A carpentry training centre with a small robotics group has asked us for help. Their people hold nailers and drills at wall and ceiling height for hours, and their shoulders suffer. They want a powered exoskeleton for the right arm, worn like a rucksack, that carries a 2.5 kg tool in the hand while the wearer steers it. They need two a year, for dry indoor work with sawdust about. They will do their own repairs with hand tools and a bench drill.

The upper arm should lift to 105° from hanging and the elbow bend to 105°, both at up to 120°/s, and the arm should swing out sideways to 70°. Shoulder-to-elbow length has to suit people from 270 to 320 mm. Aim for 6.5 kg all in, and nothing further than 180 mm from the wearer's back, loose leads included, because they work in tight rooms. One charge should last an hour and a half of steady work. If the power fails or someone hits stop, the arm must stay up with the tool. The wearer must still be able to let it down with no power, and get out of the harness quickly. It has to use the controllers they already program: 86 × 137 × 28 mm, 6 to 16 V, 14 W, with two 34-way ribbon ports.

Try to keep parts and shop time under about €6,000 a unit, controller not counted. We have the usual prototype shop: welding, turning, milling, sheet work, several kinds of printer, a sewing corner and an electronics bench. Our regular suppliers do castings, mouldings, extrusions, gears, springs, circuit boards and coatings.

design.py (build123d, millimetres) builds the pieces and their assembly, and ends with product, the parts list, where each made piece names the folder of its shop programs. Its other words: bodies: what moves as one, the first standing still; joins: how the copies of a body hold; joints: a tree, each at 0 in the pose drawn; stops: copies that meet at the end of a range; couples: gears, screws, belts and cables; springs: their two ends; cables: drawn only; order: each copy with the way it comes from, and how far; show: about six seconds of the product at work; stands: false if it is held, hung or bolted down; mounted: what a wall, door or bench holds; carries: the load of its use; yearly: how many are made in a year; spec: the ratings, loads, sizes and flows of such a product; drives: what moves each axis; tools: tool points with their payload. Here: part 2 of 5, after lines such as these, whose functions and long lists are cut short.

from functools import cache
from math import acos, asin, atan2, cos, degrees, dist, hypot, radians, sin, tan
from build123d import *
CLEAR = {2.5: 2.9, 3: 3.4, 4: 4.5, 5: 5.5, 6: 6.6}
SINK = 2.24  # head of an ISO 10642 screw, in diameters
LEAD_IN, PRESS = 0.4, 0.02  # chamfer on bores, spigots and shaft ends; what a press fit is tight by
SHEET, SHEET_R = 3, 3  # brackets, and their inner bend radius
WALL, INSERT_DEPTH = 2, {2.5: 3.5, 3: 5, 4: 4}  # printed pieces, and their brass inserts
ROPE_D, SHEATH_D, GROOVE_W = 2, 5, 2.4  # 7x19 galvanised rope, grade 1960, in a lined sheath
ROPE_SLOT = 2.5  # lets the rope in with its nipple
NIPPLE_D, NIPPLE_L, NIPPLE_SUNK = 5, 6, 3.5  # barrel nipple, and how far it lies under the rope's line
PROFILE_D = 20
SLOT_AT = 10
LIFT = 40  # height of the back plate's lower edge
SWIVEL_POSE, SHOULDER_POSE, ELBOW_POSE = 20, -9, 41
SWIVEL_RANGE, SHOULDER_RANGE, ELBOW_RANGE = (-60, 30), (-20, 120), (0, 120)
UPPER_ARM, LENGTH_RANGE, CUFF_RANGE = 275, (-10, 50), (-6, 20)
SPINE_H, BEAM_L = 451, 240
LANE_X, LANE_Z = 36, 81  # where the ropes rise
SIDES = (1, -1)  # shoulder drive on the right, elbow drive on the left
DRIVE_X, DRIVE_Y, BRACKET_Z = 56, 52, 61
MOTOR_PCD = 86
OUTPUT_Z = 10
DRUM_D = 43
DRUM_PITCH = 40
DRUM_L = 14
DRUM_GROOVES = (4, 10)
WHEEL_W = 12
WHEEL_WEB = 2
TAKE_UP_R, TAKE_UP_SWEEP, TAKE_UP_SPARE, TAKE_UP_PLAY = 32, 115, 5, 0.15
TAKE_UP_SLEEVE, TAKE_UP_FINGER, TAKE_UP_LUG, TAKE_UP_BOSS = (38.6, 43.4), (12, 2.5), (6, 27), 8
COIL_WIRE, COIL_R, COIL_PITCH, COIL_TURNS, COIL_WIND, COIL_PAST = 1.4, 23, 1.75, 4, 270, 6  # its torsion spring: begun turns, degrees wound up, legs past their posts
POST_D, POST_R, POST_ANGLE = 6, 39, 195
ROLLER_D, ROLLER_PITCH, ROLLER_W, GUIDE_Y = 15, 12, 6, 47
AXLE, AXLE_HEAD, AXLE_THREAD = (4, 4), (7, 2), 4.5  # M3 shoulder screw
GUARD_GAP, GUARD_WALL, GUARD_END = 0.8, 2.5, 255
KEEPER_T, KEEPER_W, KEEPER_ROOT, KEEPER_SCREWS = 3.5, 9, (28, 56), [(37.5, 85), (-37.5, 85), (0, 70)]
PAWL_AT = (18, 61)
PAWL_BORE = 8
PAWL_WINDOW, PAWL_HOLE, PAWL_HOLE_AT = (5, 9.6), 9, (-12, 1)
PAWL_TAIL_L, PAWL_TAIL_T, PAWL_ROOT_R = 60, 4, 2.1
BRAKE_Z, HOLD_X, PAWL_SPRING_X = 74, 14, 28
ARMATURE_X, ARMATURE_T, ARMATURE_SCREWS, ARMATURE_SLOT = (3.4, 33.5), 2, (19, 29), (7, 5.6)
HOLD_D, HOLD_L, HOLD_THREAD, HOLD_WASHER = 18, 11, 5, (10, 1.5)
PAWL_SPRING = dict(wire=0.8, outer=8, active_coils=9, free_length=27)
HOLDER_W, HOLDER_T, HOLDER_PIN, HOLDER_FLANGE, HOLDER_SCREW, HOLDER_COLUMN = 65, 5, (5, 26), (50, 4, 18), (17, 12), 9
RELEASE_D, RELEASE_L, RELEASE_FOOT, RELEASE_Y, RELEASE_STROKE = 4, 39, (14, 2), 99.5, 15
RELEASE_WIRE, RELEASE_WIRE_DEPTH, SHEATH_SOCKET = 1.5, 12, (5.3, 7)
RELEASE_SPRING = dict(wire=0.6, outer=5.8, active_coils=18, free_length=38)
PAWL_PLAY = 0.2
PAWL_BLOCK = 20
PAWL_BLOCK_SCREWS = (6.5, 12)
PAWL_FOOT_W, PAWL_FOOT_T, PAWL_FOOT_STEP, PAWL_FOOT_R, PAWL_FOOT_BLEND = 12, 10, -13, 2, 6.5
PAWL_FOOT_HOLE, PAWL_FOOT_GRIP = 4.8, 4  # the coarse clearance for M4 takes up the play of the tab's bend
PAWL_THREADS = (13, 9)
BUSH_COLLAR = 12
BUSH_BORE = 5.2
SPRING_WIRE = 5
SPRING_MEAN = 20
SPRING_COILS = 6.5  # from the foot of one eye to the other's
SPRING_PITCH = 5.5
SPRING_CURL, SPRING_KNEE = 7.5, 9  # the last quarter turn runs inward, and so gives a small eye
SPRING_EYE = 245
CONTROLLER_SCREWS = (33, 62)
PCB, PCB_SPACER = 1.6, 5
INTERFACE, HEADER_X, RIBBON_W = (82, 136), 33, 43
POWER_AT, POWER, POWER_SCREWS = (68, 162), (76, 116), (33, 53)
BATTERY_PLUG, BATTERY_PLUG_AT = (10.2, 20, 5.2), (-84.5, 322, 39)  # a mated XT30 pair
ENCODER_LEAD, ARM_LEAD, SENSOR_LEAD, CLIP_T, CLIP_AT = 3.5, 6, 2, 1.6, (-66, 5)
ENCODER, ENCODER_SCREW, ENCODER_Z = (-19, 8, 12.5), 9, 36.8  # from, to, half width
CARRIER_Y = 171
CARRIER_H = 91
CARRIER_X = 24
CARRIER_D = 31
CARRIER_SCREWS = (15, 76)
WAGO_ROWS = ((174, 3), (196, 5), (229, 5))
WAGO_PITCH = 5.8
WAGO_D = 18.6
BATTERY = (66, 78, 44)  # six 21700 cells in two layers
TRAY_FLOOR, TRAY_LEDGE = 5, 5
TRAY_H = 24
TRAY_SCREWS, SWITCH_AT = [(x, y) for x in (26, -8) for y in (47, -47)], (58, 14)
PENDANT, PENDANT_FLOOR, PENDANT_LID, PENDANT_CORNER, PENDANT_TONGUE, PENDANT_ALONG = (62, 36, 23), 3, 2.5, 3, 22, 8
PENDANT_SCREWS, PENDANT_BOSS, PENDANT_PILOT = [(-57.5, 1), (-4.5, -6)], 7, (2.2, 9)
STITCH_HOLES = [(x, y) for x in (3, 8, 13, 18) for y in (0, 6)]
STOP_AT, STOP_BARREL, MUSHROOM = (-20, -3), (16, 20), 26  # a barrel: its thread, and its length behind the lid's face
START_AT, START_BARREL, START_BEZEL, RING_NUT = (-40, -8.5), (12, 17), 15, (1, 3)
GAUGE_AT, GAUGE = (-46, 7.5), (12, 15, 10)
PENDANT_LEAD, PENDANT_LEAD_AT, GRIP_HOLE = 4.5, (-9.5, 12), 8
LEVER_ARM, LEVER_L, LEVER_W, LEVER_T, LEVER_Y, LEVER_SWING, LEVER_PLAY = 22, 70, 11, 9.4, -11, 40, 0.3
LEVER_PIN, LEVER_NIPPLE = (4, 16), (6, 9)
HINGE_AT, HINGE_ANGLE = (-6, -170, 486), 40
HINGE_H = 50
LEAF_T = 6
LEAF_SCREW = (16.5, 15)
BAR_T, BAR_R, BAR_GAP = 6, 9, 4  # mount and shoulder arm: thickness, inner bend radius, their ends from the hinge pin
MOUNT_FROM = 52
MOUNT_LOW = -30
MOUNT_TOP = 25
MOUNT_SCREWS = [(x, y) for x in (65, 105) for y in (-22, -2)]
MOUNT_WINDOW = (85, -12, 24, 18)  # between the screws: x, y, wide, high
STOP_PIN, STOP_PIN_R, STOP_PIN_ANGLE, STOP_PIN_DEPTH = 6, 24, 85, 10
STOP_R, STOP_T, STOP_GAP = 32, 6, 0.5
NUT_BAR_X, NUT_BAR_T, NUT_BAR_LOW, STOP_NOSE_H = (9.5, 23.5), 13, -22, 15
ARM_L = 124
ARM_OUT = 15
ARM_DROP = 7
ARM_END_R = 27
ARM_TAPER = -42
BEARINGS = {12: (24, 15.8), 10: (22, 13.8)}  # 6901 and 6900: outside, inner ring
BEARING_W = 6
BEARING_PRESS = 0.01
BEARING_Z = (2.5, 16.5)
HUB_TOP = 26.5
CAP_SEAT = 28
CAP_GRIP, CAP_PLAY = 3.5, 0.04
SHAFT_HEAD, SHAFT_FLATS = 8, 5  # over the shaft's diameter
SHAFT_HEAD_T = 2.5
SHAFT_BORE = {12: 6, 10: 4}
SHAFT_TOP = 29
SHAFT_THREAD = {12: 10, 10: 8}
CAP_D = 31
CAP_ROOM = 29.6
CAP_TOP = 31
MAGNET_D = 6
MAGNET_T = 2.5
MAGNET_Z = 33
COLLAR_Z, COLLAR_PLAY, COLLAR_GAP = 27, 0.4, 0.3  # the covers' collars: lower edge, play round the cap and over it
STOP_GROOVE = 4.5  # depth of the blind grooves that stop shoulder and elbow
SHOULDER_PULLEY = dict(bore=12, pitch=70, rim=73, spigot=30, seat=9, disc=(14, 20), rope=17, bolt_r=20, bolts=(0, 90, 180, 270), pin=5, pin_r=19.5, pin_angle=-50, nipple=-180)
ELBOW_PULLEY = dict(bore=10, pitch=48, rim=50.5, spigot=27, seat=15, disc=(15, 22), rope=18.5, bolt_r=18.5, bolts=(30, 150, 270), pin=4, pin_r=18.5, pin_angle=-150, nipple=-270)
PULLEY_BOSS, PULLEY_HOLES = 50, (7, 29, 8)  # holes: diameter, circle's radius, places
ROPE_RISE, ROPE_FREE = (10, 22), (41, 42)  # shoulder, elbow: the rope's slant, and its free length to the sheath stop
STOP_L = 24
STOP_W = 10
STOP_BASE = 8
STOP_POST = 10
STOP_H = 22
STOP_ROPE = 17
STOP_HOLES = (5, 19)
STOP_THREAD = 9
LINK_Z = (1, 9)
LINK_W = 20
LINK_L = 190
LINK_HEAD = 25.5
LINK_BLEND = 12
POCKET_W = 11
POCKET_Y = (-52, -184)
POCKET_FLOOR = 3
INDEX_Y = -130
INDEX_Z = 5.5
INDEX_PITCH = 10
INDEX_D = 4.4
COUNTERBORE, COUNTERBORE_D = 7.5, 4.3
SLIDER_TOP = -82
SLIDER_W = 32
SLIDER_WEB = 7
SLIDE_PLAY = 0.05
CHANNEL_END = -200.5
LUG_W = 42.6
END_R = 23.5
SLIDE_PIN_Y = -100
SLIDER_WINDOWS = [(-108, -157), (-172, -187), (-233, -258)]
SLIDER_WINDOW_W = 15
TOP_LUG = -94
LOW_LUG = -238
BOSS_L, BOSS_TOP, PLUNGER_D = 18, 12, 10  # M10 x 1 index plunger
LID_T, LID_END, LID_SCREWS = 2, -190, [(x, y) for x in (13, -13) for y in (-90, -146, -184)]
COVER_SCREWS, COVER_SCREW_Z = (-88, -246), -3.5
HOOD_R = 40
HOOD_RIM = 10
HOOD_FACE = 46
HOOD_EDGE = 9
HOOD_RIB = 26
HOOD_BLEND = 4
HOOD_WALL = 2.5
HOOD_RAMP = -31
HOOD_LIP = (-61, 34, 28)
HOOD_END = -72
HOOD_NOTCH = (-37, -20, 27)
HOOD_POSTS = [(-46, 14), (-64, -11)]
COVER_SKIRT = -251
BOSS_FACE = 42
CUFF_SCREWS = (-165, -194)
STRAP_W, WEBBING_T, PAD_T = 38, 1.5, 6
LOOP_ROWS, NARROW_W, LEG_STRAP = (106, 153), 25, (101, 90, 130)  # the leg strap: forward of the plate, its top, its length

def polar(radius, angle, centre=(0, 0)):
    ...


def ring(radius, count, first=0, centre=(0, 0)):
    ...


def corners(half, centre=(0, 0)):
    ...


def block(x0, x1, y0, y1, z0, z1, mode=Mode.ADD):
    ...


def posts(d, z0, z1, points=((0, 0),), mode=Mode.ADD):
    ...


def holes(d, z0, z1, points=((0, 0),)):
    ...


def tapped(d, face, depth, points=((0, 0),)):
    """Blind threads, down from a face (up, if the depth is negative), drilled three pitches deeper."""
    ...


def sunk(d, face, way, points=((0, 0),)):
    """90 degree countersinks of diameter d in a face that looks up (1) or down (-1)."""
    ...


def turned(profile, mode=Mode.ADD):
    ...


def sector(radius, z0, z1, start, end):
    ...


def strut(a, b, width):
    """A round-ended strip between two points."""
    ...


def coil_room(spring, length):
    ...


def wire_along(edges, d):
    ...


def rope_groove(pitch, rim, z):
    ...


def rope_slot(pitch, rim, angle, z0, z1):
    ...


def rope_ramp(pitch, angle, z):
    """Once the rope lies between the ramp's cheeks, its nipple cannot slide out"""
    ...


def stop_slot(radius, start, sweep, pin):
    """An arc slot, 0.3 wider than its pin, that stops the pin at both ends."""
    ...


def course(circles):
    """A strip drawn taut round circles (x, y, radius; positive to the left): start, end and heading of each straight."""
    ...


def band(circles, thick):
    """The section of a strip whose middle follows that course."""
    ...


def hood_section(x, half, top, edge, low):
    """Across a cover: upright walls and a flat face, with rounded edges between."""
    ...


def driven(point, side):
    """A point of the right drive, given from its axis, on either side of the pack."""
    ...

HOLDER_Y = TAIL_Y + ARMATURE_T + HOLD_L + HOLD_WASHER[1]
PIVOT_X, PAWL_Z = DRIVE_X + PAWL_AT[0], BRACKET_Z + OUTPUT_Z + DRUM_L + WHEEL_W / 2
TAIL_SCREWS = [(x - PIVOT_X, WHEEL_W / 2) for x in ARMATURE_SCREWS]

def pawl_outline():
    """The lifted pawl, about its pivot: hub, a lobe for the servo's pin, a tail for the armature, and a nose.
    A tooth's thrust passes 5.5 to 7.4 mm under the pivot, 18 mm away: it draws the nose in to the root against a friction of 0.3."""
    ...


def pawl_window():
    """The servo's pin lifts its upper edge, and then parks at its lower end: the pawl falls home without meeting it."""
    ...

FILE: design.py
def make_pawl():
    with BuildPart() as pawl:
        extrude(pawl_outline(), WHEEL_W, dir=(0, 0, 1))
        extrude(pawl_window(), WHEEL_W, dir=(0, 0, 1), mode=Mode.SUBTRACT)
        holes(PAWL_BORE, 0, WHEEL_W)
        holes(PAWL_HOLE, 0, WHEEL_W, [PAWL_HOLE_AT])
        with Locations(Plane.XZ):
            holes(3, 0, -PAWL_TAIL_T, TAIL_SCREWS)
    return pawl.part


def armature_outline():
    """x from the pack's middle, y forward from the pawl's."""
    (inner, outer), row, r = ARMATURE_X, PAWL_Z - BRAKE_Z, HOLD_D / 2
    with BuildSketch() as outline:
        Polygon((ARMATURE_SCREWS[0] - 4, -4), (outer, -4), (outer, row + 5), (HOLD_X + 5, row + r), (inner, row + r), (inner, row - r), align=None)
        fillet(outline.vertices(), 3)
        with Locations((PAWL_SPRING_X, row)):
            SlotOverall(*ARMATURE_SLOT, mode=Mode.SUBTRACT)
        with Locations(*[(x, 0) for x in ARMATURE_SCREWS]):
            Circle(CLEAR[3] / 2, mode=Mode.SUBTRACT)
    return outline.sketch


def make_armature():
    """Screwed on the pawl's tail: the spring presses it down, and magnet or release rod hold it up"""
    with BuildPart() as armature:
        extrude(armature_outline(), ARMATURE_T)
    return armature.part


PAWL_SPRING_L, RELEASE_SPRING_L = HOLD_L + HOLD_WASHER[1], HOLDER_Y - RELEASE_Y - RELEASE_FOOT[1]
HOLDER_BACK = BRAKE_Z - BRACKET_Z - SHEET
HOLDER_ROOF = RELEASE_Y + RELEASE_L + RELEASE_STROKE - HOLDER_Y
HOLDER_SEAT = HOLDER_ROOF + WALL


def make_pawl_spring():
    """Presses with 18 N on the lifted pawl and 9 N on the set one: 0.83 to 0.42 Nm"""
    return coil_room(PAWL_SPRING, PAWL_SPRING_L)


def make_magnet_holder():
    """z up, y toward the bracket. It carries both magnets, a pin through each pawl's spring, and the release rod's guide with its sheath's socket"""
    wide, thick, high = HOLDER_FLANGE
    with BuildPart() as holder:
        with BuildSketch():
            Polygon((HOLDER_W / 2, HOLDER_BACK), (-HOLDER_W / 2, HOLDER_BACK), (-HOLDER_W / 2, -6), (HOLDER_W / 2, -6), align=None)
        extrude(amount=HOLDER_T)
        fillet(holder.edges().filter_by(Axis.Z).group_by(Axis.Y)[0], 4)
        posts(HOLDER_PIN[0], -HOLDER_PIN[1], 0, [(side * PAWL_SPRING_X, 0) for side in SIDES])
        chamfer(holder.edges().group_by(Axis.Z)[0], 1)
        block(-wide / 2, wide / 2, HOLDER_BACK - thick, HOLDER_BACK, 0, high)
        block(-WALL, WALL, 0, HOLDER_BACK, 0, HOLDER_SEAT)
        posts(HOLDER_COLUMN, 0, HOLDER_SEAT + SHEATH_SOCKET[1])
        holes(RELEASE_D + 0.3, 0, HOLDER_ROOF)
        holes(ROPE_D, HOLDER_ROOF, HOLDER_SEAT)
        holes(SHEATH_SOCKET[0], HOLDER_SEAT, HOLDER_SEAT + SHEATH_SOCKET[1])
        sunk(SHEATH_SOCKET[0] + 2 * LEAD_IN, HOLDER_SEAT + SHEATH_SOCKET[1], 1)
        holes(CLEAR[3], 0, HOLDER_T, [(side * HOLD_X, 0) for side in SIDES])
        with Locations(Plane.XZ):
            holes(CLEAR[4], -HOLDER_BACK, thick - HOLDER_BACK, [(side * HOLDER_SCREW[0], HOLDER_SCREW[1]) for side in SIDES])
    return holder.part


RELEASE_PROFILE = [(RELEASE_FOOT[0] / 2, 0), (RELEASE_FOOT[0] / 2, RELEASE_FOOT[1]), (RELEASE_D / 2, RELEASE_FOOT[1]), (RELEASE_D / 2, RELEASE_L - LEAD_IN), (RELEASE_D / 2 - LEAD_IN, RELEASE_L)]


def make_release_rod():
    """The release's wire is soldered into its stem; its foot lifts both armatures"""
    with BuildPart() as rod:
        turned([(0, 0), *RELEASE_PROFILE, (0, RELEASE_L)])
        holes(RELEASE_WIRE + 0.1, RELEASE_L - RELEASE_WIRE_DEPTH, RELEASE_L)
    return rod.part


def make_release_spring():
    """Returns rod, wire and lever with 12 to 4 N"""
    return coil_room(RELEASE_SPRING, RELEASE_SPRING_L)


BUSH_R, BUSH_FOOT = PAWL_BORE / 2 - 0.025, 1 - PAWL_PLAY / 2
BUSH_L = BUSH_FOOT + WHEEL_W + PAWL_PLAY
BUSH_PROFILE = [(BUSH_COLLAR / 2, 0), (BUSH_COLLAR / 2, BUSH_FOOT), (BUSH_R, BUSH_FOOT), (BUSH_R, BUSH_L - 0.3), (BUSH_R - 0.3, BUSH_L)]


def make_pawl_bush():
    with BuildPart() as bush:
        turned([(0, 0), *BUSH_PROFILE, (0, BUSH_L)])
        holes(BUSH_BORE, 0, BUSH_L)
    return bush.part


PAWL_FOOT_AT = (-PAWL_AT[0], MOTOR_PCD / 2 - PAWL_AT[1])
PAWL_FOOT_SIDE, PAWL_FOOT_END = PAWL_FOOT_AT[0] + PAWL_FOOT_W / 2, PAWL_FOOT_AT[1] - PAWL_FOOT_W / 2


def pawl_block_outline(notch_r=PAWL_FOOT_R):
    """The foot is notched for the end of the bracket's tab."""
    notch = (PAWL_FOOT_SIDE, -PAWL_BLOCK / 2)
    with BuildSketch() as outline:
        add(strut((0, 0), PAWL_FOOT_AT, PAWL_FOOT_W))
        with Locations(notch):
            Rectangle(PAWL_BLOCK, PAWL_BLOCK, align=(Align.MIN, Align.MAX), mode=Mode.SUBTRACT)
        Rectangle(PAWL_BLOCK, PAWL_BLOCK)
        fillet(outline.vertices().sort_by_distance((-PAWL_BLOCK / 2, 0))[0], PAWL_FOOT_BLEND)
        fillet(outline.vertices().sort_by_distance(notch)[0], notch_r)
    return outline.sketch


def pawl_block(left=False):
    """Stands on the tab. Its foot, under the actuator's uppermost screw, keeps a catch from twisting the tab"""
    half = PAWL_BLOCK / 2
    with BuildPart() as cube:
        extrude(pawl_block_outline(), PAWL_BLOCK)
        with BuildSketch(Plane.YZ.offset(PAWL_FOOT_AT[0])):
            with Locations((PAWL_FOOT_STEP, PAWL_FOOT_T)):
                RectangleRounded(PAWL_BLOCK, PAWL_BLOCK, PAWL_FOOT_R, align=(Align.MAX, Align.MIN))
        extrude(amount=PAWL_FOOT_W, both=True, mode=Mode.SUBTRACT)
        holes(PAWL_FOOT_HOLE, 0, PAWL_FOOT_GRIP, [PAWL_FOOT_AT])
        holes(COUNTERBORE, PAWL_FOOT_GRIP, PAWL_BLOCK, [PAWL_FOOT_AT])
        tapped(5, PAWL_BLOCK, PAWL_THREADS[0])
        with Locations(Plane.XZ):
            tapped(4, half, PAWL_THREADS[1], [(x * PAWL_BLOCK_SCREWS[0], PAWL_BLOCK_SCREWS[1]) for x in (1, -1)])
        if left:
            mirror(about=Plane.YZ, mode=Mode.REPLACE)
    return cube.part


def make_pawl_block():
    return pawl_block()


def make_left_pawl_block():
    return pawl_block(left=True)


# The take-up's heights count from the drum's shoulder. With the rope taut, its roller rests against the rope's inner side.
TAKE_UP_REST = degrees(acos(-(DRUM_PITCH + ROLLER_PITCH) / 2 / TAKE_UP_R))
TAKE_UP_TOP, ROLLER_Z = WHEEL_W - WHEEL_WEB - TAKE_UP_PLAY, DRUM_GROOVES[1] - DRUM_L
FINGER_LOW = ROLLER_Z + ROLLER_W / 2 + TAKE_UP_PLAY
FINGER_TOP = FINGER_LOW + TAKE_UP_FINGER[1]
GUARD_R, GUIDE_AT = DRUM_D / 2 + GUARD_GAP, ((ROLLER_PITCH - DRUM_PITCH) / 2, GUIDE_Y)
GUIDE_Z = LANE_Z - BRACKET_Z - ROLLER_W / 2 - TAKE_UP_PLAY
GUARD_FROM = TAKE_UP_REST + TAKE_UP_SPARE + degrees(asin(TAKE_UP_FINGER[0] / 2 / GUARD_R))
RIB_END = TAKE_UP_REST + 180 - TAKE_UP_SWEEP - degrees(asin(TAKE_UP_LUG[0] / 2 / GUARD_R))
ROLLER_RECESS = ROLLER_W + 2 * TAKE_UP_PLAY - AXLE[1]


def make_rope_keeper():
    """Between the drums. For each it has a shoe, under which no turn can leave its groove; on that a rib, whose ends stop the take-up;
    a post for the take-up's spring, and one for the guide roller. The release rod rests on the ledge in its middle"""
    shoulder, base, guide, post = OUTPUT_Z + DRUM_L, SHEET + KEEPER_T, driven(GUIDE_AT, 1), driven(polar(POST_R, POST_ANGLE), 1)
    shoe = driven(polar(GUARD_R, POST_ANGLE), 1)
    with BuildPart() as keeper:
        for a, b, width, top in ((KEEPER_ROOT, guide, KEEPER_W, base), (KEEPER_ROOT, (0, KEEPER_ROOT[1]), KEEPER_W, base), (KEEPER_ROOT, post, KEEPER_W, base), (shoe, post, POST_D / 2, shoulder - 0.3)):
            extrude(Pos(0, 0, SHEET) * strut(a, b, width), top - SHEET)
        posts(TAKE_UP_BOSS, SHEET, GUIDE_Z, [guide])
        posts(POST_D, SHEET, shoulder + TAKE_UP_TOP - 0.3, [post])
        with Locations(driven((0, 0), 1)):
            sector(GUARD_R + GUARD_WALL, SHEET, shoulder - 0.3, GUARD_FROM, GUARD_END)
            sector(GUARD_R + GUARD_WALL, SHEET, shoulder + FINGER_TOP, GUARD_FROM, RIB_END)
            holes(2 * GUARD_R, SHEET, shoulder + FINGER_TOP)
        holes(4, GUIDE_Z - INSERT_DEPTH[3], GUIDE_Z, [guide])
        split(bisect_by=Plane.YZ)
        mirror(about=Plane.YZ)
        block(-KEEPER_W / 2, KEEPER_W / 2, KEEPER_ROOT[1], RELEASE_Y, SHEET, base)
        block(-KEEPER_W / 2, KEEPER_W / 2, RELEASE_Y - KEEPER_T, RELEASE_Y, SHEET, BRAKE_Z - BRACKET_Z + RELEASE_D)
        holes(CLEAR[3], SHEET, base, KEEPER_SCREWS)
    return keeper.part


def make_take_up_arm():
    """Turns freely on the drum's hub. Its roller draws a slack rope on round the drum, and so stores 88 mm of it"""
    with BuildPart() as arm:
        extrude(Pos(0, 0, FINGER_LOW) * strut((0, 0), (TAKE_UP_R, 0), TAKE_UP_FINGER[0]), TAKE_UP_FINGER[1])
        holes(DRUM_D + 1, FINGER_LOW, TAKE_UP_PLAY)
        block(-TAKE_UP_LUG[1], 0, -TAKE_UP_LUG[0] / 2, TAKE_UP_LUG[0] / 2, TAKE_UP_PLAY, FINGER_TOP)
        posts(TAKE_UP_SLEEVE[1], TAKE_UP_PLAY, TAKE_UP_TOP)
        posts(TAKE_UP_BOSS, FINGER_TOP, TAKE_UP_TOP - 0.3, [(TAKE_UP_R, 0)])
        holes(TAKE_UP_SLEEVE[0], FINGER_LOW, TAKE_UP_TOP)
        sunk(TAKE_UP_SLEEVE[0] + 2 * LEAD_IN, TAKE_UP_PLAY, -1)
        holes(4, FINGER_LOW, FINGER_LOW + INSERT_DEPTH[3], [(TAKE_UP_R, 0)])
    return arm.part


def make_rope_roller():
    """About its groove; the axle's head lies in its upper face"""
    with BuildPart() as roller:
        posts(ROLLER_D, -ROLLER_W / 2, ROLLER_W / 2)
        rope_groove(ROLLER_PITCH, ROLLER_D, 0)
        holes(AXLE[0] + 0.1, -ROLLER_W / 2, ROLLER_W / 2)
        holes(AXLE_HEAD[0] + 0.5, ROLLER_W / 2 - ROLLER_RECESS, ROLLER_W / 2)
    return roller.part


# each leg of the take-up's spring: how far round from its post it leaves the coil, and its length
(FIXED_TURN, FIXED_LEG), (MOVING_TURN, MOVING_LEG) = ((degrees(turn), r * sin(turn) + COIL_PAST) for r, d in ((POST_R, POST_D), (TAKE_UP_R, TAKE_UP_BOSS)) for turn in [acos((COIL_R + (COIL_WIRE + d) / 2) / r)])
COIL_FROM = POST_ANGLE + FIXED_TURN
COIL_SWEEP = 360 * COIL_TURNS + TAKE_UP_REST - MOVING_TURN - COIL_FROM
COIL_H = COIL_PITCH * COIL_SWEEP / 360


def take_up_wire():
    coil = Edge.make_helix(COIL_PITCH, COIL_H, COIL_R, center=(0, 0, -COIL_H / 2)).rotate(Axis.Z, COIL_FROM)
    fixed, moving = (Vector(*polar(length, heading)) for length, heading in ((FIXED_LEG, COIL_FROM + 90), (MOVING_LEG, COIL_FROM + COIL_SWEEP + 90)))
    return [Edge.make_line(coil @ 0 - fixed, coil @ 0), coil, Edge.make_line(coil @ 1, coil @ 1 + moving)]


def make_take_up_spring():
    """0.34 Nm with the rope taut and 0.19 Nm at the end of the sweep, which keeps 3.7 N or more in a slack rope"""
    with BuildPart() as spring:
        path = Wire(take_up_wire())
        sweep(Face(Wire.make_circle(COIL_WIRE / 2, Plane(path @ 0, z_dir=path % 0))), path, is_frenet=True)
    return spring.part


SPRING_SLOPE = degrees(atan2(SPRING_PITCH, radians(180) * SPRING_MEAN))
KNEE_OUT, KNEE_UP = SPRING_KNEE * (1 - sin(radians(SPRING_SLOPE))), SPRING_KNEE * cos(radians(SPRING_SLOPE))
CURL_SHIFT, CURL_PITCH = SPRING_MEAN / 2 - SPRING_CURL, SPRING_PITCH * 2 * SPRING_CURL / SPRING_MEAN
SPRING_EYE_R, SPRING_FOOT = hypot(CURL_SHIFT - KNEE_OUT, SPRING_CURL), degrees(atan2(SPRING_CURL, CURL_SHIFT - KNEE_OUT))
SPRING_SWEEP = 180 * SPRING_COILS - SPRING_FOOT  # of the full coils, from the middle
SPRING_HALF = SPRING_PITCH * SPRING_SWEEP / 360
SPRING_END = SPRING_HALF + CURL_PITCH / 4 + KNEE_UP + SPRING_EYE_R


def spring_path():
    """Eye, knee and curl at each end of the series spring's coils, with the arm hanging; each 130 N of rope force stretches it 1 mm.
    The eyes see 1.01 MPa for each newton: 777 MPa in a rated lift, 43% of their strength."""
    coils = Edge.make_helix(SPRING_PITCH, 2 * SPRING_HALF, SPRING_MEAN / 2, center=(0, 0, -SPRING_HALF)).rotate(Axis.Z, -SPRING_SWEEP)
    curl = Edge.make_helix(CURL_PITCH, CURL_PITCH / 4, SPRING_CURL, center=(CURL_SHIFT, 0, SPRING_HALF))
    top = Vector(*polar(SPRING_EYE_R, SPRING_FOOT), SPRING_END - SPRING_EYE_R)
    knee = Edge.make_tangent_arc(curl @ 1, curl % 1, top)
    eye = Edge.make_circle(SPRING_EYE_R, Plane((0, 0, top.Z), x_dir=(top.X, top.Y, 0), z_dir=(top.Y, -top.X, 0)), 0, SPRING_EYE)
    end = [edge.rotate(Axis.Z, SPRING_SWEEP) for edge in (curl, knee, eye)]
    return [*[edge.rotate(Axis.X, 180) for edge in end[::-1]], coils, *end]


def make_spring():
    with BuildPart() as spring:
        wire_along(spring_path(), SPRING_WIRE)
    return spring.part


# ================================================================ boards and their holders
def board_outline(x0, x1, half, screws, d):
    with BuildSketch() as outline:
        with Locations(((x0 + x1) / 2, 0)):
            RectangleRounded(x1 - x0, 2 * half, 2)
        with Locations(*screws):
            Circle(d / 2, mode=Mode.SUBTRACT)
    return outline.sketch


def make_interface_board():
    with BuildPart() as board:
        extrude(board_outline(-INTERFACE[0] / 2, INTERFACE[0] / 2, INTERFACE[1] / 2, corners(CONTROLLER_SCREWS), 3.2), PCB)
    return board.part


def make_power_board():
    with BuildPart() as board:
        extrude(board_outline(-POWER[0] / 2, POWER[0] / 2, POWER[1] / 2, corners(POWER_SCREWS), 3.2), PCB)
    return board.part


ENCODER_HOLES = [(0, ENCODER_SCREW), (0, -ENCODER_SCREW)]


def make_encoder_board():
    with BuildPart() as board:
        extrude(board_outline(*ENCODER, ENCODER_HOLES, 2.7), PCB)
    return board.part


def wago_length(ways):
    return ways * WAGO_PITCH + 1

def make_connector_carrier():
    with BuildPart() as carrier:
        block(2, CARRIER_X, 0, CARRIER_H, 0, SHEET)
        block(CARRIER_X - SHEET, CARRIER_X, 0, CARRIER_H, 0, CARRIER_D)
        fillet(carrier.edges().filter_by(Axis.Y).filter_by_position(Axis.X, CARRIER_X - SHEET, CARRIER_X - SHEET).sort_by(Axis.Z)[0], 3)
        for low, ways in WAGO_ROWS:
            block(CARRIER_X, CARRIER_X + 5, low - CARRIER_Y - WALL, low - CARRIER_Y, CARRIER_D - WAGO_D - WALL, CARRIER_D)
        block(CARRIER_X, CARRIER_X + 5, 0, CARRIER_H, CARRIER_D - WAGO_D - WALL, CARRIER_D - WAGO_D)
        holes(CLEAR[5], 0, SHEET, [(SLOT_AT, y) for y in CARRIER_SCREWS])
    return carrier.part


TRAY_X, TRAY_Y, TRAY_TOP = BATTERY[0] / 2 + 0.3 + WALL, BATTERY[1] / 2 + 0.3 + WALL, TRAY_FLOOR + BATTERY[2] + WALL


def make_battery_tray():
    """The pack lies on a ledge in a frame with four screw lugs; the outer wall runs on as the panel of the main switch."""
    with BuildPart() as tray:
        with BuildSketch():
            RectangleRounded(2 * TRAY_X, 2 * TRAY_Y, 2)
        extrude(amount=TRAY_H)
        for upper, lower in zip(TRAY_SCREWS[::2], TRAY_SCREWS[1::2]):
            extrude(strut(upper, lower, 10), TRAY_FLOOR)
        block(-TRAY_X, WALL - TRAY_X, TRAY_Y - 4, SWITCH_AT[0] + 15, 0, TRAY_H)
        block(-TRAY_X, 8 - TRAY_X, TRAY_Y - 4, SWITCH_AT[0] + 15, 0, TRAY_FLOOR)
        block(WALL - TRAY_X, TRAY_X - WALL, WALL - TRAY_Y, TRAY_Y - WALL, TRAY_FLOOR, TRAY_H, Mode.SUBTRACT)
        block(-TRAY_X, WALL - TRAY_X, SWITCH_AT[0] - 9.6, SWITCH_AT[0] + 9.6, SWITCH_AT[1] - 6.45, SWITCH_AT[1] + 6.45, Mode.SUBTRACT)  # rocker switch, 19.2 x 12.9
        block(-TRAY_X, TRAY_X, -NARROW_W / 2 - 0.5, NARROW_W / 2 + 0.5, 0, 2 * WEBBING_T, Mode.SUBTRACT)  # the strap passes under the tray
        holes(CLEAR[3], 0, TRAY_FLOOR, TRAY_SCREWS)
        with BuildSketch():
            RectangleRounded(BATTERY[0] - 2 * TRAY_LEDGE, BATTERY[1] - 2 * TRAY_LEDGE, 6)
        extrude(amount=TRAY_FLOOR, mode=Mode.SUBTRACT)
    return tray.part


def make_battery_lid():
    """Closes the pack in all round, but for a notch for its leads"""
    with BuildPart() as lid:
        with BuildSketch(Plane.XY.offset(TRAY_H)):
            RectangleRounded(2 * TRAY_X, 2 * TRAY_Y, 2)
        extrude(amount=TRAY_TOP - TRAY_H)
        fillet(lid.faces().sort_by(Axis.Z)[-1].edges(), 1.8)
        block(WALL - TRAY_X, TRAY_X - WALL, WALL - TRAY_Y, TRAY_Y - WALL, TRAY_H, TRAY_TOP - WALL, Mode.SUBTRACT)
        block(-5, 5, 0, TRAY_Y, TRAY_H, BATTERY_PLUG_AT[2] + 3, Mode.SUBTRACT)
    return lid.part


def battery_strap_course():
    """Round lid and tray, closed on top by hook-and-loop tape; its overlap is left off"""
    x, low, top, r = TRAY_X + WEBBING_T / 2, WEBBING_T / 2, TRAY_TOP + WEBBING_T / 2, 2.5
    return [(-0.5, top, 0), (r - x, top - r, r), (r - x, low + r, r), (x - r, low + r, r), (x - r, top - r, r), (0.5, top, 0)]


def make_battery_strap():
    with BuildPart() as hoop:
        extrude(band(battery_strap_course(), WEBBING_T), NARROW_W / 2, both=True)
    return hoop.part


# ================================================================ pendant
LEVER_AT, LEVER_TIP = (LEVER_ARM * sin(radians(LEVER_SWING / 2)) + LEVER_W / 2, LEVER_Y), polar(LEVER_ARM, 90 - LEVER_SWING / 2)
WIRE_AT, CHEEK_Z = (LEVER_Y + (LEVER_ARM + LEVER_TIP[1]) / 2, PENDANT_FLOOR + LEVER_PLAY + LEVER_T / 2), PENDANT_FLOOR + LEVER_T + 2 * LEVER_PLAY


def pendant_outline(inset=0):
    with BuildSketch() as outline:
        with Locations((-PENDANT[0] / 2, 0)):
            RectangleRounded(PENDANT[0] - 2 * inset, PENDANT[1] - 2 * inset, PENDANT_CORNER - inset)
    return outline.sketch


def make_pendant_case():
    """Sewn on by its tongue, where the free hand finds it. The release's sheath runs through it to a socket in the lower wall"""
    long, wide, high = PENDANT
    socket = PENDANT_FLOOR + SHEATH_SOCKET[1]
    with BuildPart() as case:
        with BuildSketch():
            with Locations((PENDANT_TONGUE, 0)):
                RectangleRounded(long, wide, PENDANT_CORNER, align=(Align.MAX, Align.CENTER))
        extrude(amount=PENDANT_FLOOR)
        extrude(pendant_outline(), high)
        extrude(Pos(0, 0, CHEEK_Z) * strut((-WALL, LEVER_Y), LEVER_AT, LEVER_W), PENDANT_FLOOR)
        extrude(Pos(0, 0, PENDANT_FLOOR) * pendant_outline(WALL), high, mode=Mode.SUBTRACT)
        posts(PENDANT_BOSS, 0, high, PENDANT_SCREWS)
        holes(PENDANT_PILOT[0], high - PENDANT_PILOT[1], high, PENDANT_SCREWS)
        block(-socket, -WALL, WIRE_AT[0] - HOLDER_COLUMN / 2, wide / 2 - WALL / 2, 0, WIRE_AT[1] + HOLDER_COLUMN / 2)
        holes(LEVER_PIN[0] + 0.1, 0, CHEEK_Z + PENDANT_FLOOR, [LEVER_AT])
        holes(1.5, 0, PENDANT_FLOOR, STITCH_HOLES)
        with Locations(Plane.YZ):
            holes(SHEATH_SOCKET[0], -long, -PENDANT_FLOOR, [WIRE_AT])
            holes(ROPE_SLOT, -PENDANT_FLOOR, 0, [WIRE_AT])
            holes(GRIP_HOLE, -long, WALL - long, [PENDANT_LEAD_AT])
    return case.part


def make_pendant_lid():
    with BuildPart() as lid:
        extrude(pendant_outline(), PENDANT_LID)
        fillet(lid.faces().sort_by(Axis.Z)[-1].edges(), 0.8)
        for (d, _), at in ((STOP_BARREL, STOP_AT), (START_BARREL, START_AT)):
            holes(d + 0.3, 0, PENDANT_LID, [at])
        with Locations(GAUGE_AT):
            Box(GAUGE[0] + 0.3, GAUGE[1] + 0.3, 2 * PENDANT_LID, mode=Mode.SUBTRACT)
        holes(CLEAR[3], 0, PENDANT_LID, PENDANT_SCREWS)
    return lid.part


def make_release_lever():
    """About its pivot, as it lies squeezed against the case. 58 N at its end lift both pawls out under the rated load"""
    beside = -(PENDANT[1] + LEVER_W) / 2 - LEVER_Y
    knee = (-LEVER_W / 2, beside)
    with BuildPart() as lever:
        for a, b in ((LEVER_TIP, (0, 0)), ((0, 0), knee), (knee, (-LEVER_L, beside))):
            extrude(strut(a, b, LEVER_W), LEVER_T / 2, both=True)
        holes(LEVER_PIN[0] + 0.3, -LEVER_T / 2, LEVER_T / 2)
        holes(LEVER_NIPPLE[0] + 0.3, -LEVER_T / 2, LEVER_T / 2, [LEVER_TIP])
        with Locations(Pos(*LEVER_TIP) * Rot(0, 0, -LEVER_SWING / 2)):
            block(-LEVER_W, 0, -LEVER_NIPPLE[0] / 2, LEVER_NIPPLE[0] / 2, -ROPE_D / 2, ROPE_D / 2, Mode.SUBTRACT)
    return lever.part


# ================================================================ swivel
def cranked(outer, angle, corner, start, tab):
    """The course of a bar that runs along x with its outer face at that height, and is bent down at a corner into a tab."""
    way, r = (1 if corner > start else -1), BAR_R + BAR_T / 2
    back = (BAR_R + BAR_T) * tan(radians(angle / 2))
    centre = (corner - way * back, outer - BAR_R - BAR_T)
    heading = -angle if way > 0 else 180 + angle
    return [(start, outer - BAR_T / 2, 0), (*centre, -way * r), (*polar(tab - back, heading, polar(r, heading + 90 * way, centre)), 0)]


# both bars lie on the back of the hinge's leaves
MOUNT_TAB = (PROFILE_D + BAR_T + HINGE_AT[0] + LEAF_T * sin(radians(HINGE_ANGLE))) / cos(radians(HINGE_ANGLE))
MOUNT_CORNER = -HINGE_AT[1] - LEAF_T * cos(radians(HINGE_ANGLE)) - MOUNT_TAB * sin(radians(HINGE_ANGLE))
MOUNT_COURSE = cranked(BAR_T, 90 - HINGE_ANGLE, MOUNT_CORNER, MOUNT_FROM, MOUNT_TAB - BAR_GAP)
ARM_TAB = (ARM_OUT + LEAF_T * cos(radians(HINGE_ANGLE))) / sin(radians(HINGE_ANGLE))
ARM_CORNER = ARM_TAB * cos(radians(HINGE_ANGLE)) + LEAF_T * sin(radians(HINGE_ANGLE)) - ARM_L
ARM_COURSE = cranked(0, HINGE_ANGLE, ARM_CORNER, ARM_END_R + 1, ARM_TAB - BAR_GAP)

# ---------------------------------------------------------------- frames of the links
PACK = Pos(0, 0, LIFT)
BACK = PACK * Plane((0, 0, 0), x_dir=(0, -1, 0), z_dir=(-1, 0, 0)).location
SHELF = BACK * Pos(0, SPINE_H) * Rot(-90, 0, 0)
BRACKET = BACK * Pos(0, 0, BRACKET_Z)
MOUNT = BACK * Pos(0, HINGE_AT[2], PROFILE_D)
FIXED_LEAF = PACK * Pos(*HINGE_AT) * Rot(0, 0, -HINGE_ANGLE)
MOVING_LEAF = FIXED_LEAF * Rot(0, 0, -SWIVEL_POSE)
SHOULDER = MOVING_LEAF * Rot(0, 0, HINGE_ANGLE) * Pos(ARM_L, -ARM_OUT, -ARM_DROP) * Rot(90, 0, 0)
UPPER = SHOULDER * Rot(0, 0, SHOULDER_POSE)
ELBOW = UPPER * Pos(0, -UPPER_ARM)
FORE = ELBOW * Rot(0, 0, ELBOW_POSE)
# a sheath stop's frame: its front face at the origin, x back along the rope
SHOULDER_STOP = Rot(0, 0, 180 + ROPE_RISE[0]) * Pos(ROPE_FREE[0], -SHOULDER_PULLEY["pitch"] / 2)
ELBOW_STOP = Pos(0, -UPPER_ARM) * Rot(0, 0, 90 + ROPE_RISE[1]) * Pos(ROPE_FREE[1], -ELBOW_PULLEY["pitch"] / 2)
SHOULDER_STOP_HOLES, ELBOW_STOP_HOLES = ([tuple((stop * Pos(x, 0)).position)[:2] for x in STOP_HOLES] for stop in (SHOULDER_STOP, ELBOW_STOP))
BAR_BACK = LEAF_T + BAR_T
ON_MOUNT, ON_ARM = MOUNT.inverse() * FIXED_LEAF, SHOULDER.inverse() * MOVING_LEAF


def leaf_holes(way):
    return [(way * LEAF_SCREW[0], z * LEAF_SCREW[1]) for z in (1, -1)]


def mount_outline(end):
    with BuildSketch() as outline:
        step = MOUNT_CORNER - 12
        Polygon((MOUNT_FROM, MOUNT_LOW), (step - 10, MOUNT_LOW), (step, -HINGE_H / 2), (end, -HINGE_H / 2), (end, MOUNT_TOP), (MOUNT_FROM + 40, MOUNT_TOP), (MOUNT_FROM, 6), align=None)
        fillet(outline.vertices().group_by(Axis.X)[0], 4)
        with Locations(*MOUNT_SCREWS):
            Circle(CLEAR[5] / 2 + 0.25, mode=Mode.SUBTRACT)
        with Locations(MOUNT_WINDOW[:2]):
            RectangleRounded(*MOUNT_WINDOW[2:], 6, mode=Mode.SUBTRACT)
    return outline.sketch


def make_shoulder_mount():
    with BuildPart() as mount:
        extrude(Plane.XZ * band(MOUNT_COURSE, BAR_T), HINGE_H, both=True)
        extrude(mount_outline(MOUNT_CORNER + HINGE_H), HINGE_H, both=True, mode=Mode.INTERSECT)
        with Locations(ON_MOUNT * Plane.XZ.location):
            holes(CLEAR[6], -LEAF_T, -BAR_BACK, leaf_holes(-1))
    return mount.part


def arm_outline(end):
    top, low = ARM_DROP + HINGE_H / 2, ARM_DROP - HINGE_H / 2
    runs = course([(ARM_TAPER, low, 0), (0, 0, ARM_END_R), (ARM_TAPER + 8, top, 0)])
    with BuildSketch() as outline:
        with BuildLine():
            Polyline(runs[1][0], runs[1][1], (end, top), (end, low), runs[0][0], runs[0][1])
            TangentArc(runs[0][1], runs[1][0], tangent=polar(1, runs[0][2]))
        make_face()
    return outline.sketch


def shoulder_slot():
    pulley = SHOULDER_PULLEY
    return stop_slot(pulley["pin_r"], pulley["pin_angle"] + SHOULDER_RANGE[0], SHOULDER_RANGE[1] - SHOULDER_RANGE[0], pulley["pin"])


def make_shoulder_arm():
    with BuildPart() as arm:
        extrude(Plane.XZ * band(ARM_COURSE, BAR_T), HINGE_H, both=True)
        extrude(arm_outline(ARM_CORNER - HINGE_H), HINGE_H, both=True, mode=Mode.INTERSECT)
        extrude(shoulder_slot(), STOP_GROOVE, dir=(0, 0, -1), mode=Mode.SUBTRACT)
        holes(SHOULDER_PULLEY["bore"], -BAR_T, 0)
        sunk(SHOULDER_PULLEY["bore"] + 2 * LEAD_IN, -BAR_T, -1)
        for d, points in ((4, SHOULDER_STOP_HOLES), (3, HOOD_POSTS)):
            holes(CLEAR[d], -BAR_T, 0, points)
            sunk(d * SINK, -BAR_T, -1, points)
        holes(3, -BAR_T, 0, [CLIP_AT])
        with Locations(ON_ARM * Plane.XZ.location):
            holes(CLEAR[6], -LEAF_T, -BAR_BACK, leaf_holes(1))
    return arm.part


STOP_PIN_AT, STOP_SLOT_FROM = polar(STOP_PIN_R, STOP_PIN_ANGLE), STOP_PIN_ANGLE - SWIVEL_POSE + SWIVEL_RANGE[0]
STOP_PLATE_Z, NOSE_Z = (HINGE_H / 2 + STOP_GAP, HINGE_H / 2 + STOP_GAP + STOP_T), (HINGE_H / 2 - STOP_NOSE_H, HINGE_H / 2)


def nut_bar_corners(way):
    return (way * NUT_BAR_X[0], BAR_BACK), (way * NUT_BAR_X[1], BAR_BACK + NUT_BAR_T)


def nut_bar(way, outline, low, high):
    """A bar behind the hinge's leaf, which takes its two screws, with a head of that outline."""
    (x0, y0), (x1, y1) = nut_bar_corners(way)
    with BuildPart() as bar:
        block(x0, x1, y0, y1, NUT_BAR_LOW, low)
        extrude(Pos(0, 0, low) * outline, high - low, dir=(0, 0, 1))
        with Locations(Plane.XZ):
            holes(6, -y0, -STOP_R, leaf_holes(way))
    return bar.part


def swivel_stop_outline():
    (_, front), (side, back) = nut_bar_corners(-1)
    with BuildSketch() as outline:
        with BuildLine():
            rim = CenterArc((0, 0), STOP_R, STOP_SLOT_FROM - 20, 130 - STOP_SLOT_FROM)
            Polyline(rim @ 1, (side, back), (side, front), (0, 0), rim @ 0)
        make_face()
        add(stop_slot(STOP_PIN_R, STOP_SLOT_FROM, SWIVEL_RANGE[1] - SWIVEL_RANGE[0], STOP_PIN), mode=Mode.SUBTRACT)
    return outline.sketch


def make_swivel_stop():
    return nut_bar(-1, swivel_stop_outline(), *STOP_PLATE_Z)


def swivel_dog_outline():
    (_, front), (side, back) = nut_bar_corners(1)
    x, y, r = *STOP_PIN_AT, STOP_PIN - 0.5
    with BuildSketch() as outline:
        Polygon((NUT_BAR_X[0] - 4, front), (side, front), (side, back), (x + r, y + r), (x - r, y + r), (x - r, y - r), align=None)
    return outline.sketch


def make_swivel_dog():
    with BuildPart() as dog:
        add(nut_bar(1, swivel_dog_outline(), *NOSE_Z))
        holes(STOP_PIN - PRESS, *NOSE_Z, [STOP_PIN_AT])
    return dog.part


# ================================================================ shoulder and elbow joints
def shaft_profile(bore, plate):
    r, thread, head, top = bore / 2 - 0.005, SHAFT_THREAD[bore] / 2, (bore + SHAFT_HEAD) / 2, BEARING_Z[1] + BEARING_W - 2
    return [(head - LEAD_IN, -plate - SHAFT_HEAD_T), (head, LEAD_IN - plate - SHAFT_HEAD_T), (head, -plate), (r, -plate), (r, top - LEAD_IN), (r - LEAD_IN, top),
            (thread, top), (thread, SHAFT_TOP - 0.8), (thread - 0.8, SHAFT_TOP)]


def pivot_shaft(bore, plate):
    """A fixed shaft: its head, with spanner flats, lies on the link's inner face, and a nut clamps the bearings' inner rings."""
    profile = shaft_profile(bore, plate)
    with BuildPart() as shaft:
        turned([(0, profile[0][1]), *profile, (0, SHAFT_TOP)])
        holes(SHAFT_BORE[bore], profile[0][1], SHAFT_TOP)
        for side in SIDES:
            block(side * (bore + SHAFT_FLATS) / 2, side * bore * 2, -bore, bore, -plate - SHAFT_HEAD_T, -plate, Mode.SUBTRACT)
    return shaft.part


def make_shoulder_shaft():
    return pivot_shaft(SHOULDER_PULLEY["bore"], BAR_T)


def make_elbow_shaft():
    return pivot_shaft(ELBOW_PULLEY["bore"], SLIDER_WEB)


SPACER_WALL, SPACER_PLAY = 1.8, 0.1
FOOT_SPACER, MIDDLE_SPACER = BEARING_Z[0], BEARING_Z[1] - BEARING_Z[0] - BEARING_W


def spacer(bore, length):
    with BuildPart() as tube:
        posts(bore + 2 * SPACER_WALL, 0, length)
        holes(bore + SPACER_PLAY, 0, length)
    return tube.part


def make_shoulder_foot_spacer():
    return spacer(SHOULDER_PULLEY["bore"], FOOT_SPACER)


def make_shoulder_spacer():
    return spacer(SHOULDER_PULLEY["bore"], MIDDLE_SPACER)


def make_elbow_foot_spacer():
    return spacer(ELBOW_PULLEY["bore"], FOOT_SPACER)


def make_elbow_spacer():
    return spacer(ELBOW_PULLEY["bore"], MIDDLE_SPACER)


def bolts(pulley):
    return [polar(pulley["bolt_r"], angle) for angle in pulley["bolts"]]


def dowel(pulley):
    return polar(pulley["pin_r"], pulley["pin_angle"])


def nipple(pulley):
    return polar(pulley["pitch"] / 2 - NIPPLE_SUNK, pulley["nipple"])


def pulley_profile(pulley):
    """From the spigot's end, over the disc, to the seat of the magnet cap."""
    spigot, rim, (low, high), seat = pulley["spigot"] / 2 - 0.015, pulley["rim"] / 2, pulley["disc"], (CAP_SEAT - CAP_PLAY) / 2
    boss = [(PULLEY_BOSS / 2, pulley["seat"]), (PULLEY_BOSS / 2, low)] if low > pulley["seat"] else []
    return [(spigot - LEAD_IN, BEARING_Z[0]), (spigot, BEARING_Z[0] + LEAD_IN), (spigot, pulley["seat"]), *boss, (rim - 0.3, low), (rim, low + 0.3), (rim, high - 0.3), (rim - 0.3, high),
            (seat, high), (seat, HUB_TOP - LEAD_IN), (seat - LEAD_IN, HUB_TOP)]


def pulley_inside(pulley):
    r = (BEARINGS[pulley["bore"]][0] - BEARING_PRESS) / 2
    return [(r + 0.3, BEARING_Z[0]), (r, BEARING_Z[0] + 0.3), (r, BEARING_Z[0] + BEARING_W), (r - 1.2, BEARING_Z[0] + BEARING_W), (r - 1.2, BEARING_Z[1]), (r, BEARING_Z[1]), (r, HUB_TOP - LEAD_IN), (r + LEAD_IN, HUB_TOP)]


def joint_pulley(pulley, lightened=()):
    with BuildPart() as wheel:
        turned(pulley_profile(pulley) + pulley_inside(pulley)[::-1])
        rope_groove(pulley["pitch"], pulley["rim"], pulley["rope"])
        for d, points in ((4, bolts(pulley)), (pulley["pin"] - PRESS, [dowel(pulley)]), (NIPPLE_D, [nipple(pulley)]), *lightened):
            holes(d, pulley["seat"], pulley["disc"][1], points)
        rope_slot(pulley["pitch"], pulley["rim"], pulley["nipple"], pulley["rope"], pulley["disc"][1])
        rope_ramp(pulley["pitch"], pulley["nipple"], pulley["rope"])
    return wheel.part


LIGHTENING = ring(PULLEY_HOLES[1], PULLEY_HOLES[2], SHOULDER_PULLEY["nipple"])[1:]


def make_shoulder_pulley():
    return joint_pulley(SHOULDER_PULLEY, [(PULLEY_HOLES[0], LIGHTENING)])


def make_elbow_pulley():
    return joint_pulley(ELBOW_PULLEY)


CAP_LOW = HUB_TOP - CAP_GRIP
CAP_PROFILE = [(CAP_D / 2, CAP_LOW), (CAP_D / 2, CAP_TOP - LEAD_IN), (CAP_D / 2 - LEAD_IN, CAP_TOP), (MAGNET_D / 2 + 2, CAP_TOP), (MAGNET_D / 2 + 2, MAGNET_Z)]
CAP_INSIDE = [(CAP_SEAT / 2 + 0.3, CAP_LOW), (CAP_SEAT / 2, CAP_LOW + 0.3), (CAP_SEAT / 2, HUB_TOP), (CAP_SEAT / 2 - 2, HUB_TOP), (CAP_SEAT / 2 - 2, CAP_ROOM - 0.3)]
MAGNET_SEAT = MAGNET_D + 0.1


def make_magnet_cap():
    with BuildPart() as cap:
        turned([*CAP_PROFILE, (0, MAGNET_Z), (0, CAP_INSIDE[-1][1]), *CAP_INSIDE[::-1]])
        holes(MAGNET_SEAT, MAGNET_Z - MAGNET_T, MAGNET_Z)
    return cap.part


def sheath_stop_side():
    with BuildSketch() as side:
        Polygon((0, 0), (STOP_L, 0), (STOP_L, STOP_BASE), (STOP_POST, STOP_BASE), (STOP_POST, STOP_H), (0, STOP_H), align=None)
        fillet(side.vertices().sort_by_distance((STOP_POST, STOP_BASE, 0))[0], 2.2)
    return side.sketch


def make_sheath_stop():
    with BuildPart() as stop:
        extrude(Plane.XZ * sheath_stop_side(), STOP_W / 2, both=True)
        tapped(4, 0, -STOP_THREAD, [(STOP_HOLES[0], 0)])
        holes(4, 0, STOP_BASE, [(STOP_HOLES[1], 0)])
        with Locations(Plane.YZ):
            holes(6, 0, STOP_POST, [(0, STOP_ROPE)])
    return stop.part


def pulley_seat(pulley, low, high, counterbore):
    """Spigot bore, dowel hole and counterbored screw holes in the link that a pulley drives."""
    holes(pulley["spigot"], low, high)
    sunk(pulley["spigot"] + 2 * LEAD_IN, high, 1)
    holes(pulley["pin"], low, high, [dowel(pulley)])
    holes(CLEAR[4], low, high, bolts(pulley))
    holes(COUNTERBORE, low, low + counterbore, bolts(pulley))


# ================================================================ upper arm
INDEX_HOLES = [(INDEX_Y - step, INDEX_Z) for step in range(LENGTH_RANGE[0], LENGTH_RANGE[1] + 1, INDEX_PITCH)]


def link_outline():
    with BuildSketch() as outline:
        Circle(LINK_HEAD)
        RectangleRounded(LINK_W, LINK_L, 2, align=(Align.CENTER, Align.MAX))
        fillet(outline.vertices().filter_by_position(Axis.Y, -LINK_HEAD, -LINK_HEAD / 2), LINK_BLEND)
    return outline.sketch


def upright_slot(y0, y1, width):
    with BuildSketch() as slot:
        with Locations((0, (y0 + y1) / 2)):
            SlotOverall(abs(y1 - y0), width, rotation=90)
    return slot.sketch


def link_slot():
    return upright_slot(SLIDE_PIN_Y - LENGTH_RANGE[0] + 2.03, SLIDE_PIN_Y - LENGTH_RANGE[1] - 2.03, 4.4)


def make_upper_arm_bar():
    with BuildPart() as bar:
        extrude(Pos(0, 0, LINK_Z[0]) * link_outline(), LINK_Z[1] - LINK_Z[0])
        extrude(Pos(0, 0, POCKET_FLOOR) * upright_slot(*POCKET_Y, POCKET_W), LINK_Z[1], mode=Mode.SUBTRACT)
        extrude(link_slot(), LINK_Z[1], mode=Mode.SUBTRACT)
        pulley_seat(SHOULDER_PULLEY, *LINK_Z, COUNTERBORE_D)
        with Locations(Plane.YZ):
            holes(INDEX_D, 0, LINK_W / 2, INDEX_HOLES)
    return bar.part


CHANNEL_X, CHANNEL_FLOOR, LID_Z = LINK_W / 2 + SLIDE_PLAY, LINK_Z[0] - SLIDE_PLAY, LINK_Z[1] + SLIDE_PLAY
BOSS_Y = (INDEX_Y + BOSS_L / 2, INDEX_Y - BOSS_L / 2)
SIDE_SCREWS = [(y, COVER_SCREW_Z) for y in COVER_SCREWS]
SIDE_THREAD, LID_THREAD = 7.5, 6


def slider_outline():
    """Lugs at both ends and the plunger's boss reach out to the cover's walls."""
    w, lug = SLIDER_W / 2, LUG_W / 2
    with BuildSketch() as outline:
        Polygon((lug, SLIDER_TOP), (-lug, SLIDER_TOP), (-lug, TOP_LUG), (-w, TOP_LUG), (-w, LOW_LUG), (-lug, LOW_LUG), (-lug, -UPPER_ARM), (lug, -UPPER_ARM), (lug, LOW_LUG), (w, LOW_LUG),
                (w, BOSS_Y[1]), (lug, BOSS_Y[1]), (lug, BOSS_Y[0]), (w, BOSS_Y[0]), (w, TOP_LUG), (lug, TOP_LUG), align=None)
        with Locations((0, -UPPER_ARM)):
            Circle(END_R)
        fillet(outline.vertices().filter_by(lambda v: abs(abs(v.X) - w) < 0.01 or abs(abs(v.X) - lug) < 0.01 and v.Y < COVER_SKIRT), 4.5)
    return outline.sketch


def elbow_slot():
    pulley = ELBOW_PULLEY
    return Pos(0, -UPPER_ARM) * stop_slot(pulley["pin_r"], pulley["pin_angle"] + ELBOW_RANGE[0], ELBOW_RANGE[1] - ELBOW_RANGE[0], pulley["pin"])


def make_slider():
    """The lower half of the upper arm: a channel for the bar, running out in the elbow's fixed cheek"""
    with BuildPart() as slider:
        extrude(Pos(0, 0, -SLIDER_WEB) * slider_outline(), SLIDER_WEB + BOSS_TOP)
        for y0, y1, z in ((SLIDER_TOP, BOSS_Y[0], LID_Z), (BOSS_Y[1], LID_END, LID_Z), (LID_END, CHANNEL_END, CHANNEL_FLOOR), (CHANNEL_END, -2 * UPPER_ARM, 0)):
            block(-LUG_W, LUG_W, y0, y1, z, BOSS_TOP, Mode.SUBTRACT)
        block(-LUG_W, 0, *BOSS_Y, LID_Z, BOSS_TOP, Mode.SUBTRACT)
        block(-CHANNEL_X, CHANNEL_X, SLIDER_TOP, CHANNEL_END, CHANNEL_FLOOR, BOSS_TOP, Mode.SUBTRACT)
        for window in SLIDER_WINDOWS:
            extrude(upright_slot(*window, SLIDER_WINDOW_W), BOSS_TOP, both=True, mode=Mode.SUBTRACT)
        extrude(elbow_slot(), STOP_GROOVE, dir=(0, 0, -1), mode=Mode.SUBTRACT)
        holes(ELBOW_PULLEY["bore"], -SLIDER_WEB, 0, [(0, -UPPER_ARM)])
        sunk(ELBOW_PULLEY["bore"] + 2 * LEAD_IN, -SLIDER_WEB, -1, [(0, -UPPER_ARM)])
        holes(4 - PRESS, -SLIDER_WEB, CHANNEL_FLOOR, [(0, SLIDE_PIN_Y)])
        holes(4, -SLIDER_WEB, CHANNEL_FLOOR, [(0, y) for y in CUFF_SCREWS])
        holes(CLEAR[4], -SLIDER_WEB, 0, ELBOW_STOP_HOLES)
        sunk(4 * SINK, -SLIDER_WEB, -1, ELBOW_STOP_HOLES)
        tapped(3, LID_Z, LID_THREAD, LID_SCREWS)
        with Locations(Plane.YZ):
            holes(PLUNGER_D, CHANNEL_X, LUG_W / 2, [(INDEX_Y, INDEX_Z)])
            for side in SIDES:
                tapped(4, side * LUG_W / 2, side * SIDE_THREAD, SIDE_SCREWS)
    return slider.part


def lid_outline():
    with BuildSketch() as outline:
        with Locations((0, (SLIDER_TOP + LID_END) / 2)):
            RectangleRounded(SLIDER_W + 1, SLIDER_TOP - LID_END, 2)
        with Locations((CHANNEL_X - 0.5, INDEX_Y)):
            Rectangle(SLIDER_W, BOSS_L + 1, align=(Align.MIN, Align.CENTER), mode=Mode.SUBTRACT)
        add(upright_slot(SLIDER_TOP - 8, BOSS_Y[1] - 10, POCKET_W - 1), mode=Mode.SUBTRACT)
        with Locations(*LID_SCREWS):
            Circle(CLEAR[3] / 2, mode=Mode.SUBTRACT)
    return outline.sketch


def make_slide_lid():
    with BuildPart() as lid:
        extrude(lid_outline(), LID_T)
    return lid.part


# ================================================================ covers
def dome(radius, low, top, edge):
    with BuildPart() as drum:
        posts(2 * radius, low, top)
        fillet(drum.edges().sort_by(Axis.Z)[-1], edge)
    return drum.part


def hood(inset, past):
    """The shoulder cover's body: round in front, flat over the pulley, and ramped down to a lip behind."""
    crest, foot = Vector(HOOD_RAMP + inset / 4, HOOD_R, HOOD_FACE), Vector(HOOD_LIP) + (inset / 4, 0)
    level, ramp = Vector(-HOOD_BLEND, 0), (foot - crest).normalized() * HOOD_BLEND
    blends = [[corner - a, corner + (b - a) / 4, corner + b] for corner, a, b in ((crest, level, ramp), (foot, ramp, level))]
    stretches = [[(0, HOOD_R, HOOD_FACE), blends[0][0]], blends[0], [blends[0][2], blends[1][0]], blends[1], [blends[1][2], (HOOD_END - past, *HOOD_LIP[1:])]]
    with BuildPart() as body:
        add(dome(HOOD_R - inset, HOOD_RIM - past, HOOD_FACE - inset, HOOD_EDGE - inset))
        split(bisect_by=Plane.YZ)
        for rows in stretches:
            loft([hood_section(x, half - inset, top - inset, HOOD_EDGE - inset, HOOD_RIM - past) for x, half, top in rows], ruled=len(rows) == 2)
    return body.part


def encoder_seat(roof):
    """Two bosses for the board, in a collar that centres the cover on the magnet's cap. Pushed, it lands on the cap 0.7 before the sensor would"""
    r = (CAP_D + COLLAR_PLAY) / 2
    posts(2 * (r + WALL), COLLAR_Z, roof)
    with Locations((0, 0, COLLAR_Z)):
        Cone(r + LEAD_IN, r, LEAD_IN, align=(Align.CENTER, Align.CENTER, Align.MIN), mode=Mode.SUBTRACT)
    holes(2 * r, COLLAR_Z, CAP_TOP + COLLAR_GAP)
    block(-r - WALL, ENCODER[1] + 0.5, -ENCODER[2] - 0.5, ENCODER[2] + 0.5, COLLAR_Z, roof, Mode.SUBTRACT)
    posts(7.5, ENCODER_Z, roof, ENCODER_HOLES)
    holes(3.5, ENCODER_Z, ENCODER_Z + INSERT_DEPTH[2.5], ENCODER_HOLES)
    holes(CLEAR[2.5], ENCODER_Z, BOSS_FACE - 1, ENCODER_HOLES)

def hood_frame():
    """Two posts, a web from the rear one to the wall, ribs under the roof, and a lintel over the leads' notch."""
    (front_x, front_y), (rear_x, rear_y) = HOOD_POSTS
    with BuildPart() as frame:
        posts(9, 0, HOOD_FACE, HOOD_POSTS)
        block(rear_x - 1.5, rear_x + 1.5, rear_y, -HOOD_R, HOOD_RIM, HOOD_FACE)
        block(rear_x, HOOD_RAMP, rear_y - 1.5, rear_y + 1.5, HOOD_RIB, HOOD_FACE)
        block(front_x - 2, front_x + 2, -HOOD_R, HOOD_R, HOOD_RIB, HOOD_FACE)
        block(front_x, -ENCODER[2] * 2, front_y - 1.5, front_y + 1.5, HOOD_RIB, HOOD_FACE)
        block(front_x, HOOD_NOTCH[1] + 10, -HOOD_R, 2 * HOOD_WALL - HOOD_R, HOOD_RIB - 3, HOOD_FACE)
        add(hood(WALL / 2, HOOD_RIM), mode=Mode.INTERSECT)
    return frame.part


def make_shoulder_cover():
    with BuildPart() as cover:
        add(hood(0, 0))
        add(hood(HOOD_WALL, 1), mode=Mode.SUBTRACT)
        add(hood_frame())
        holes(4, 0, INSERT_DEPTH[3], HOOD_POSTS)
        holes(3.2, 0, INSERT_DEPTH[3] + 3, HOOD_POSTS)
        encoder_seat(HOOD_FACE - HOOD_WALL)
        with BuildSketch(Plane.XZ.offset(HOOD_R - 6)):
            with Locations((sum(HOOD_NOTCH[:2]) / 2, 0)):
                RectangleRounded(HOOD_NOTCH[1] - HOOD_NOTCH[0], 2 * HOOD_NOTCH[2], 5)
        extrude(amount=7, mode=Mode.SUBTRACT)
    return cover.part
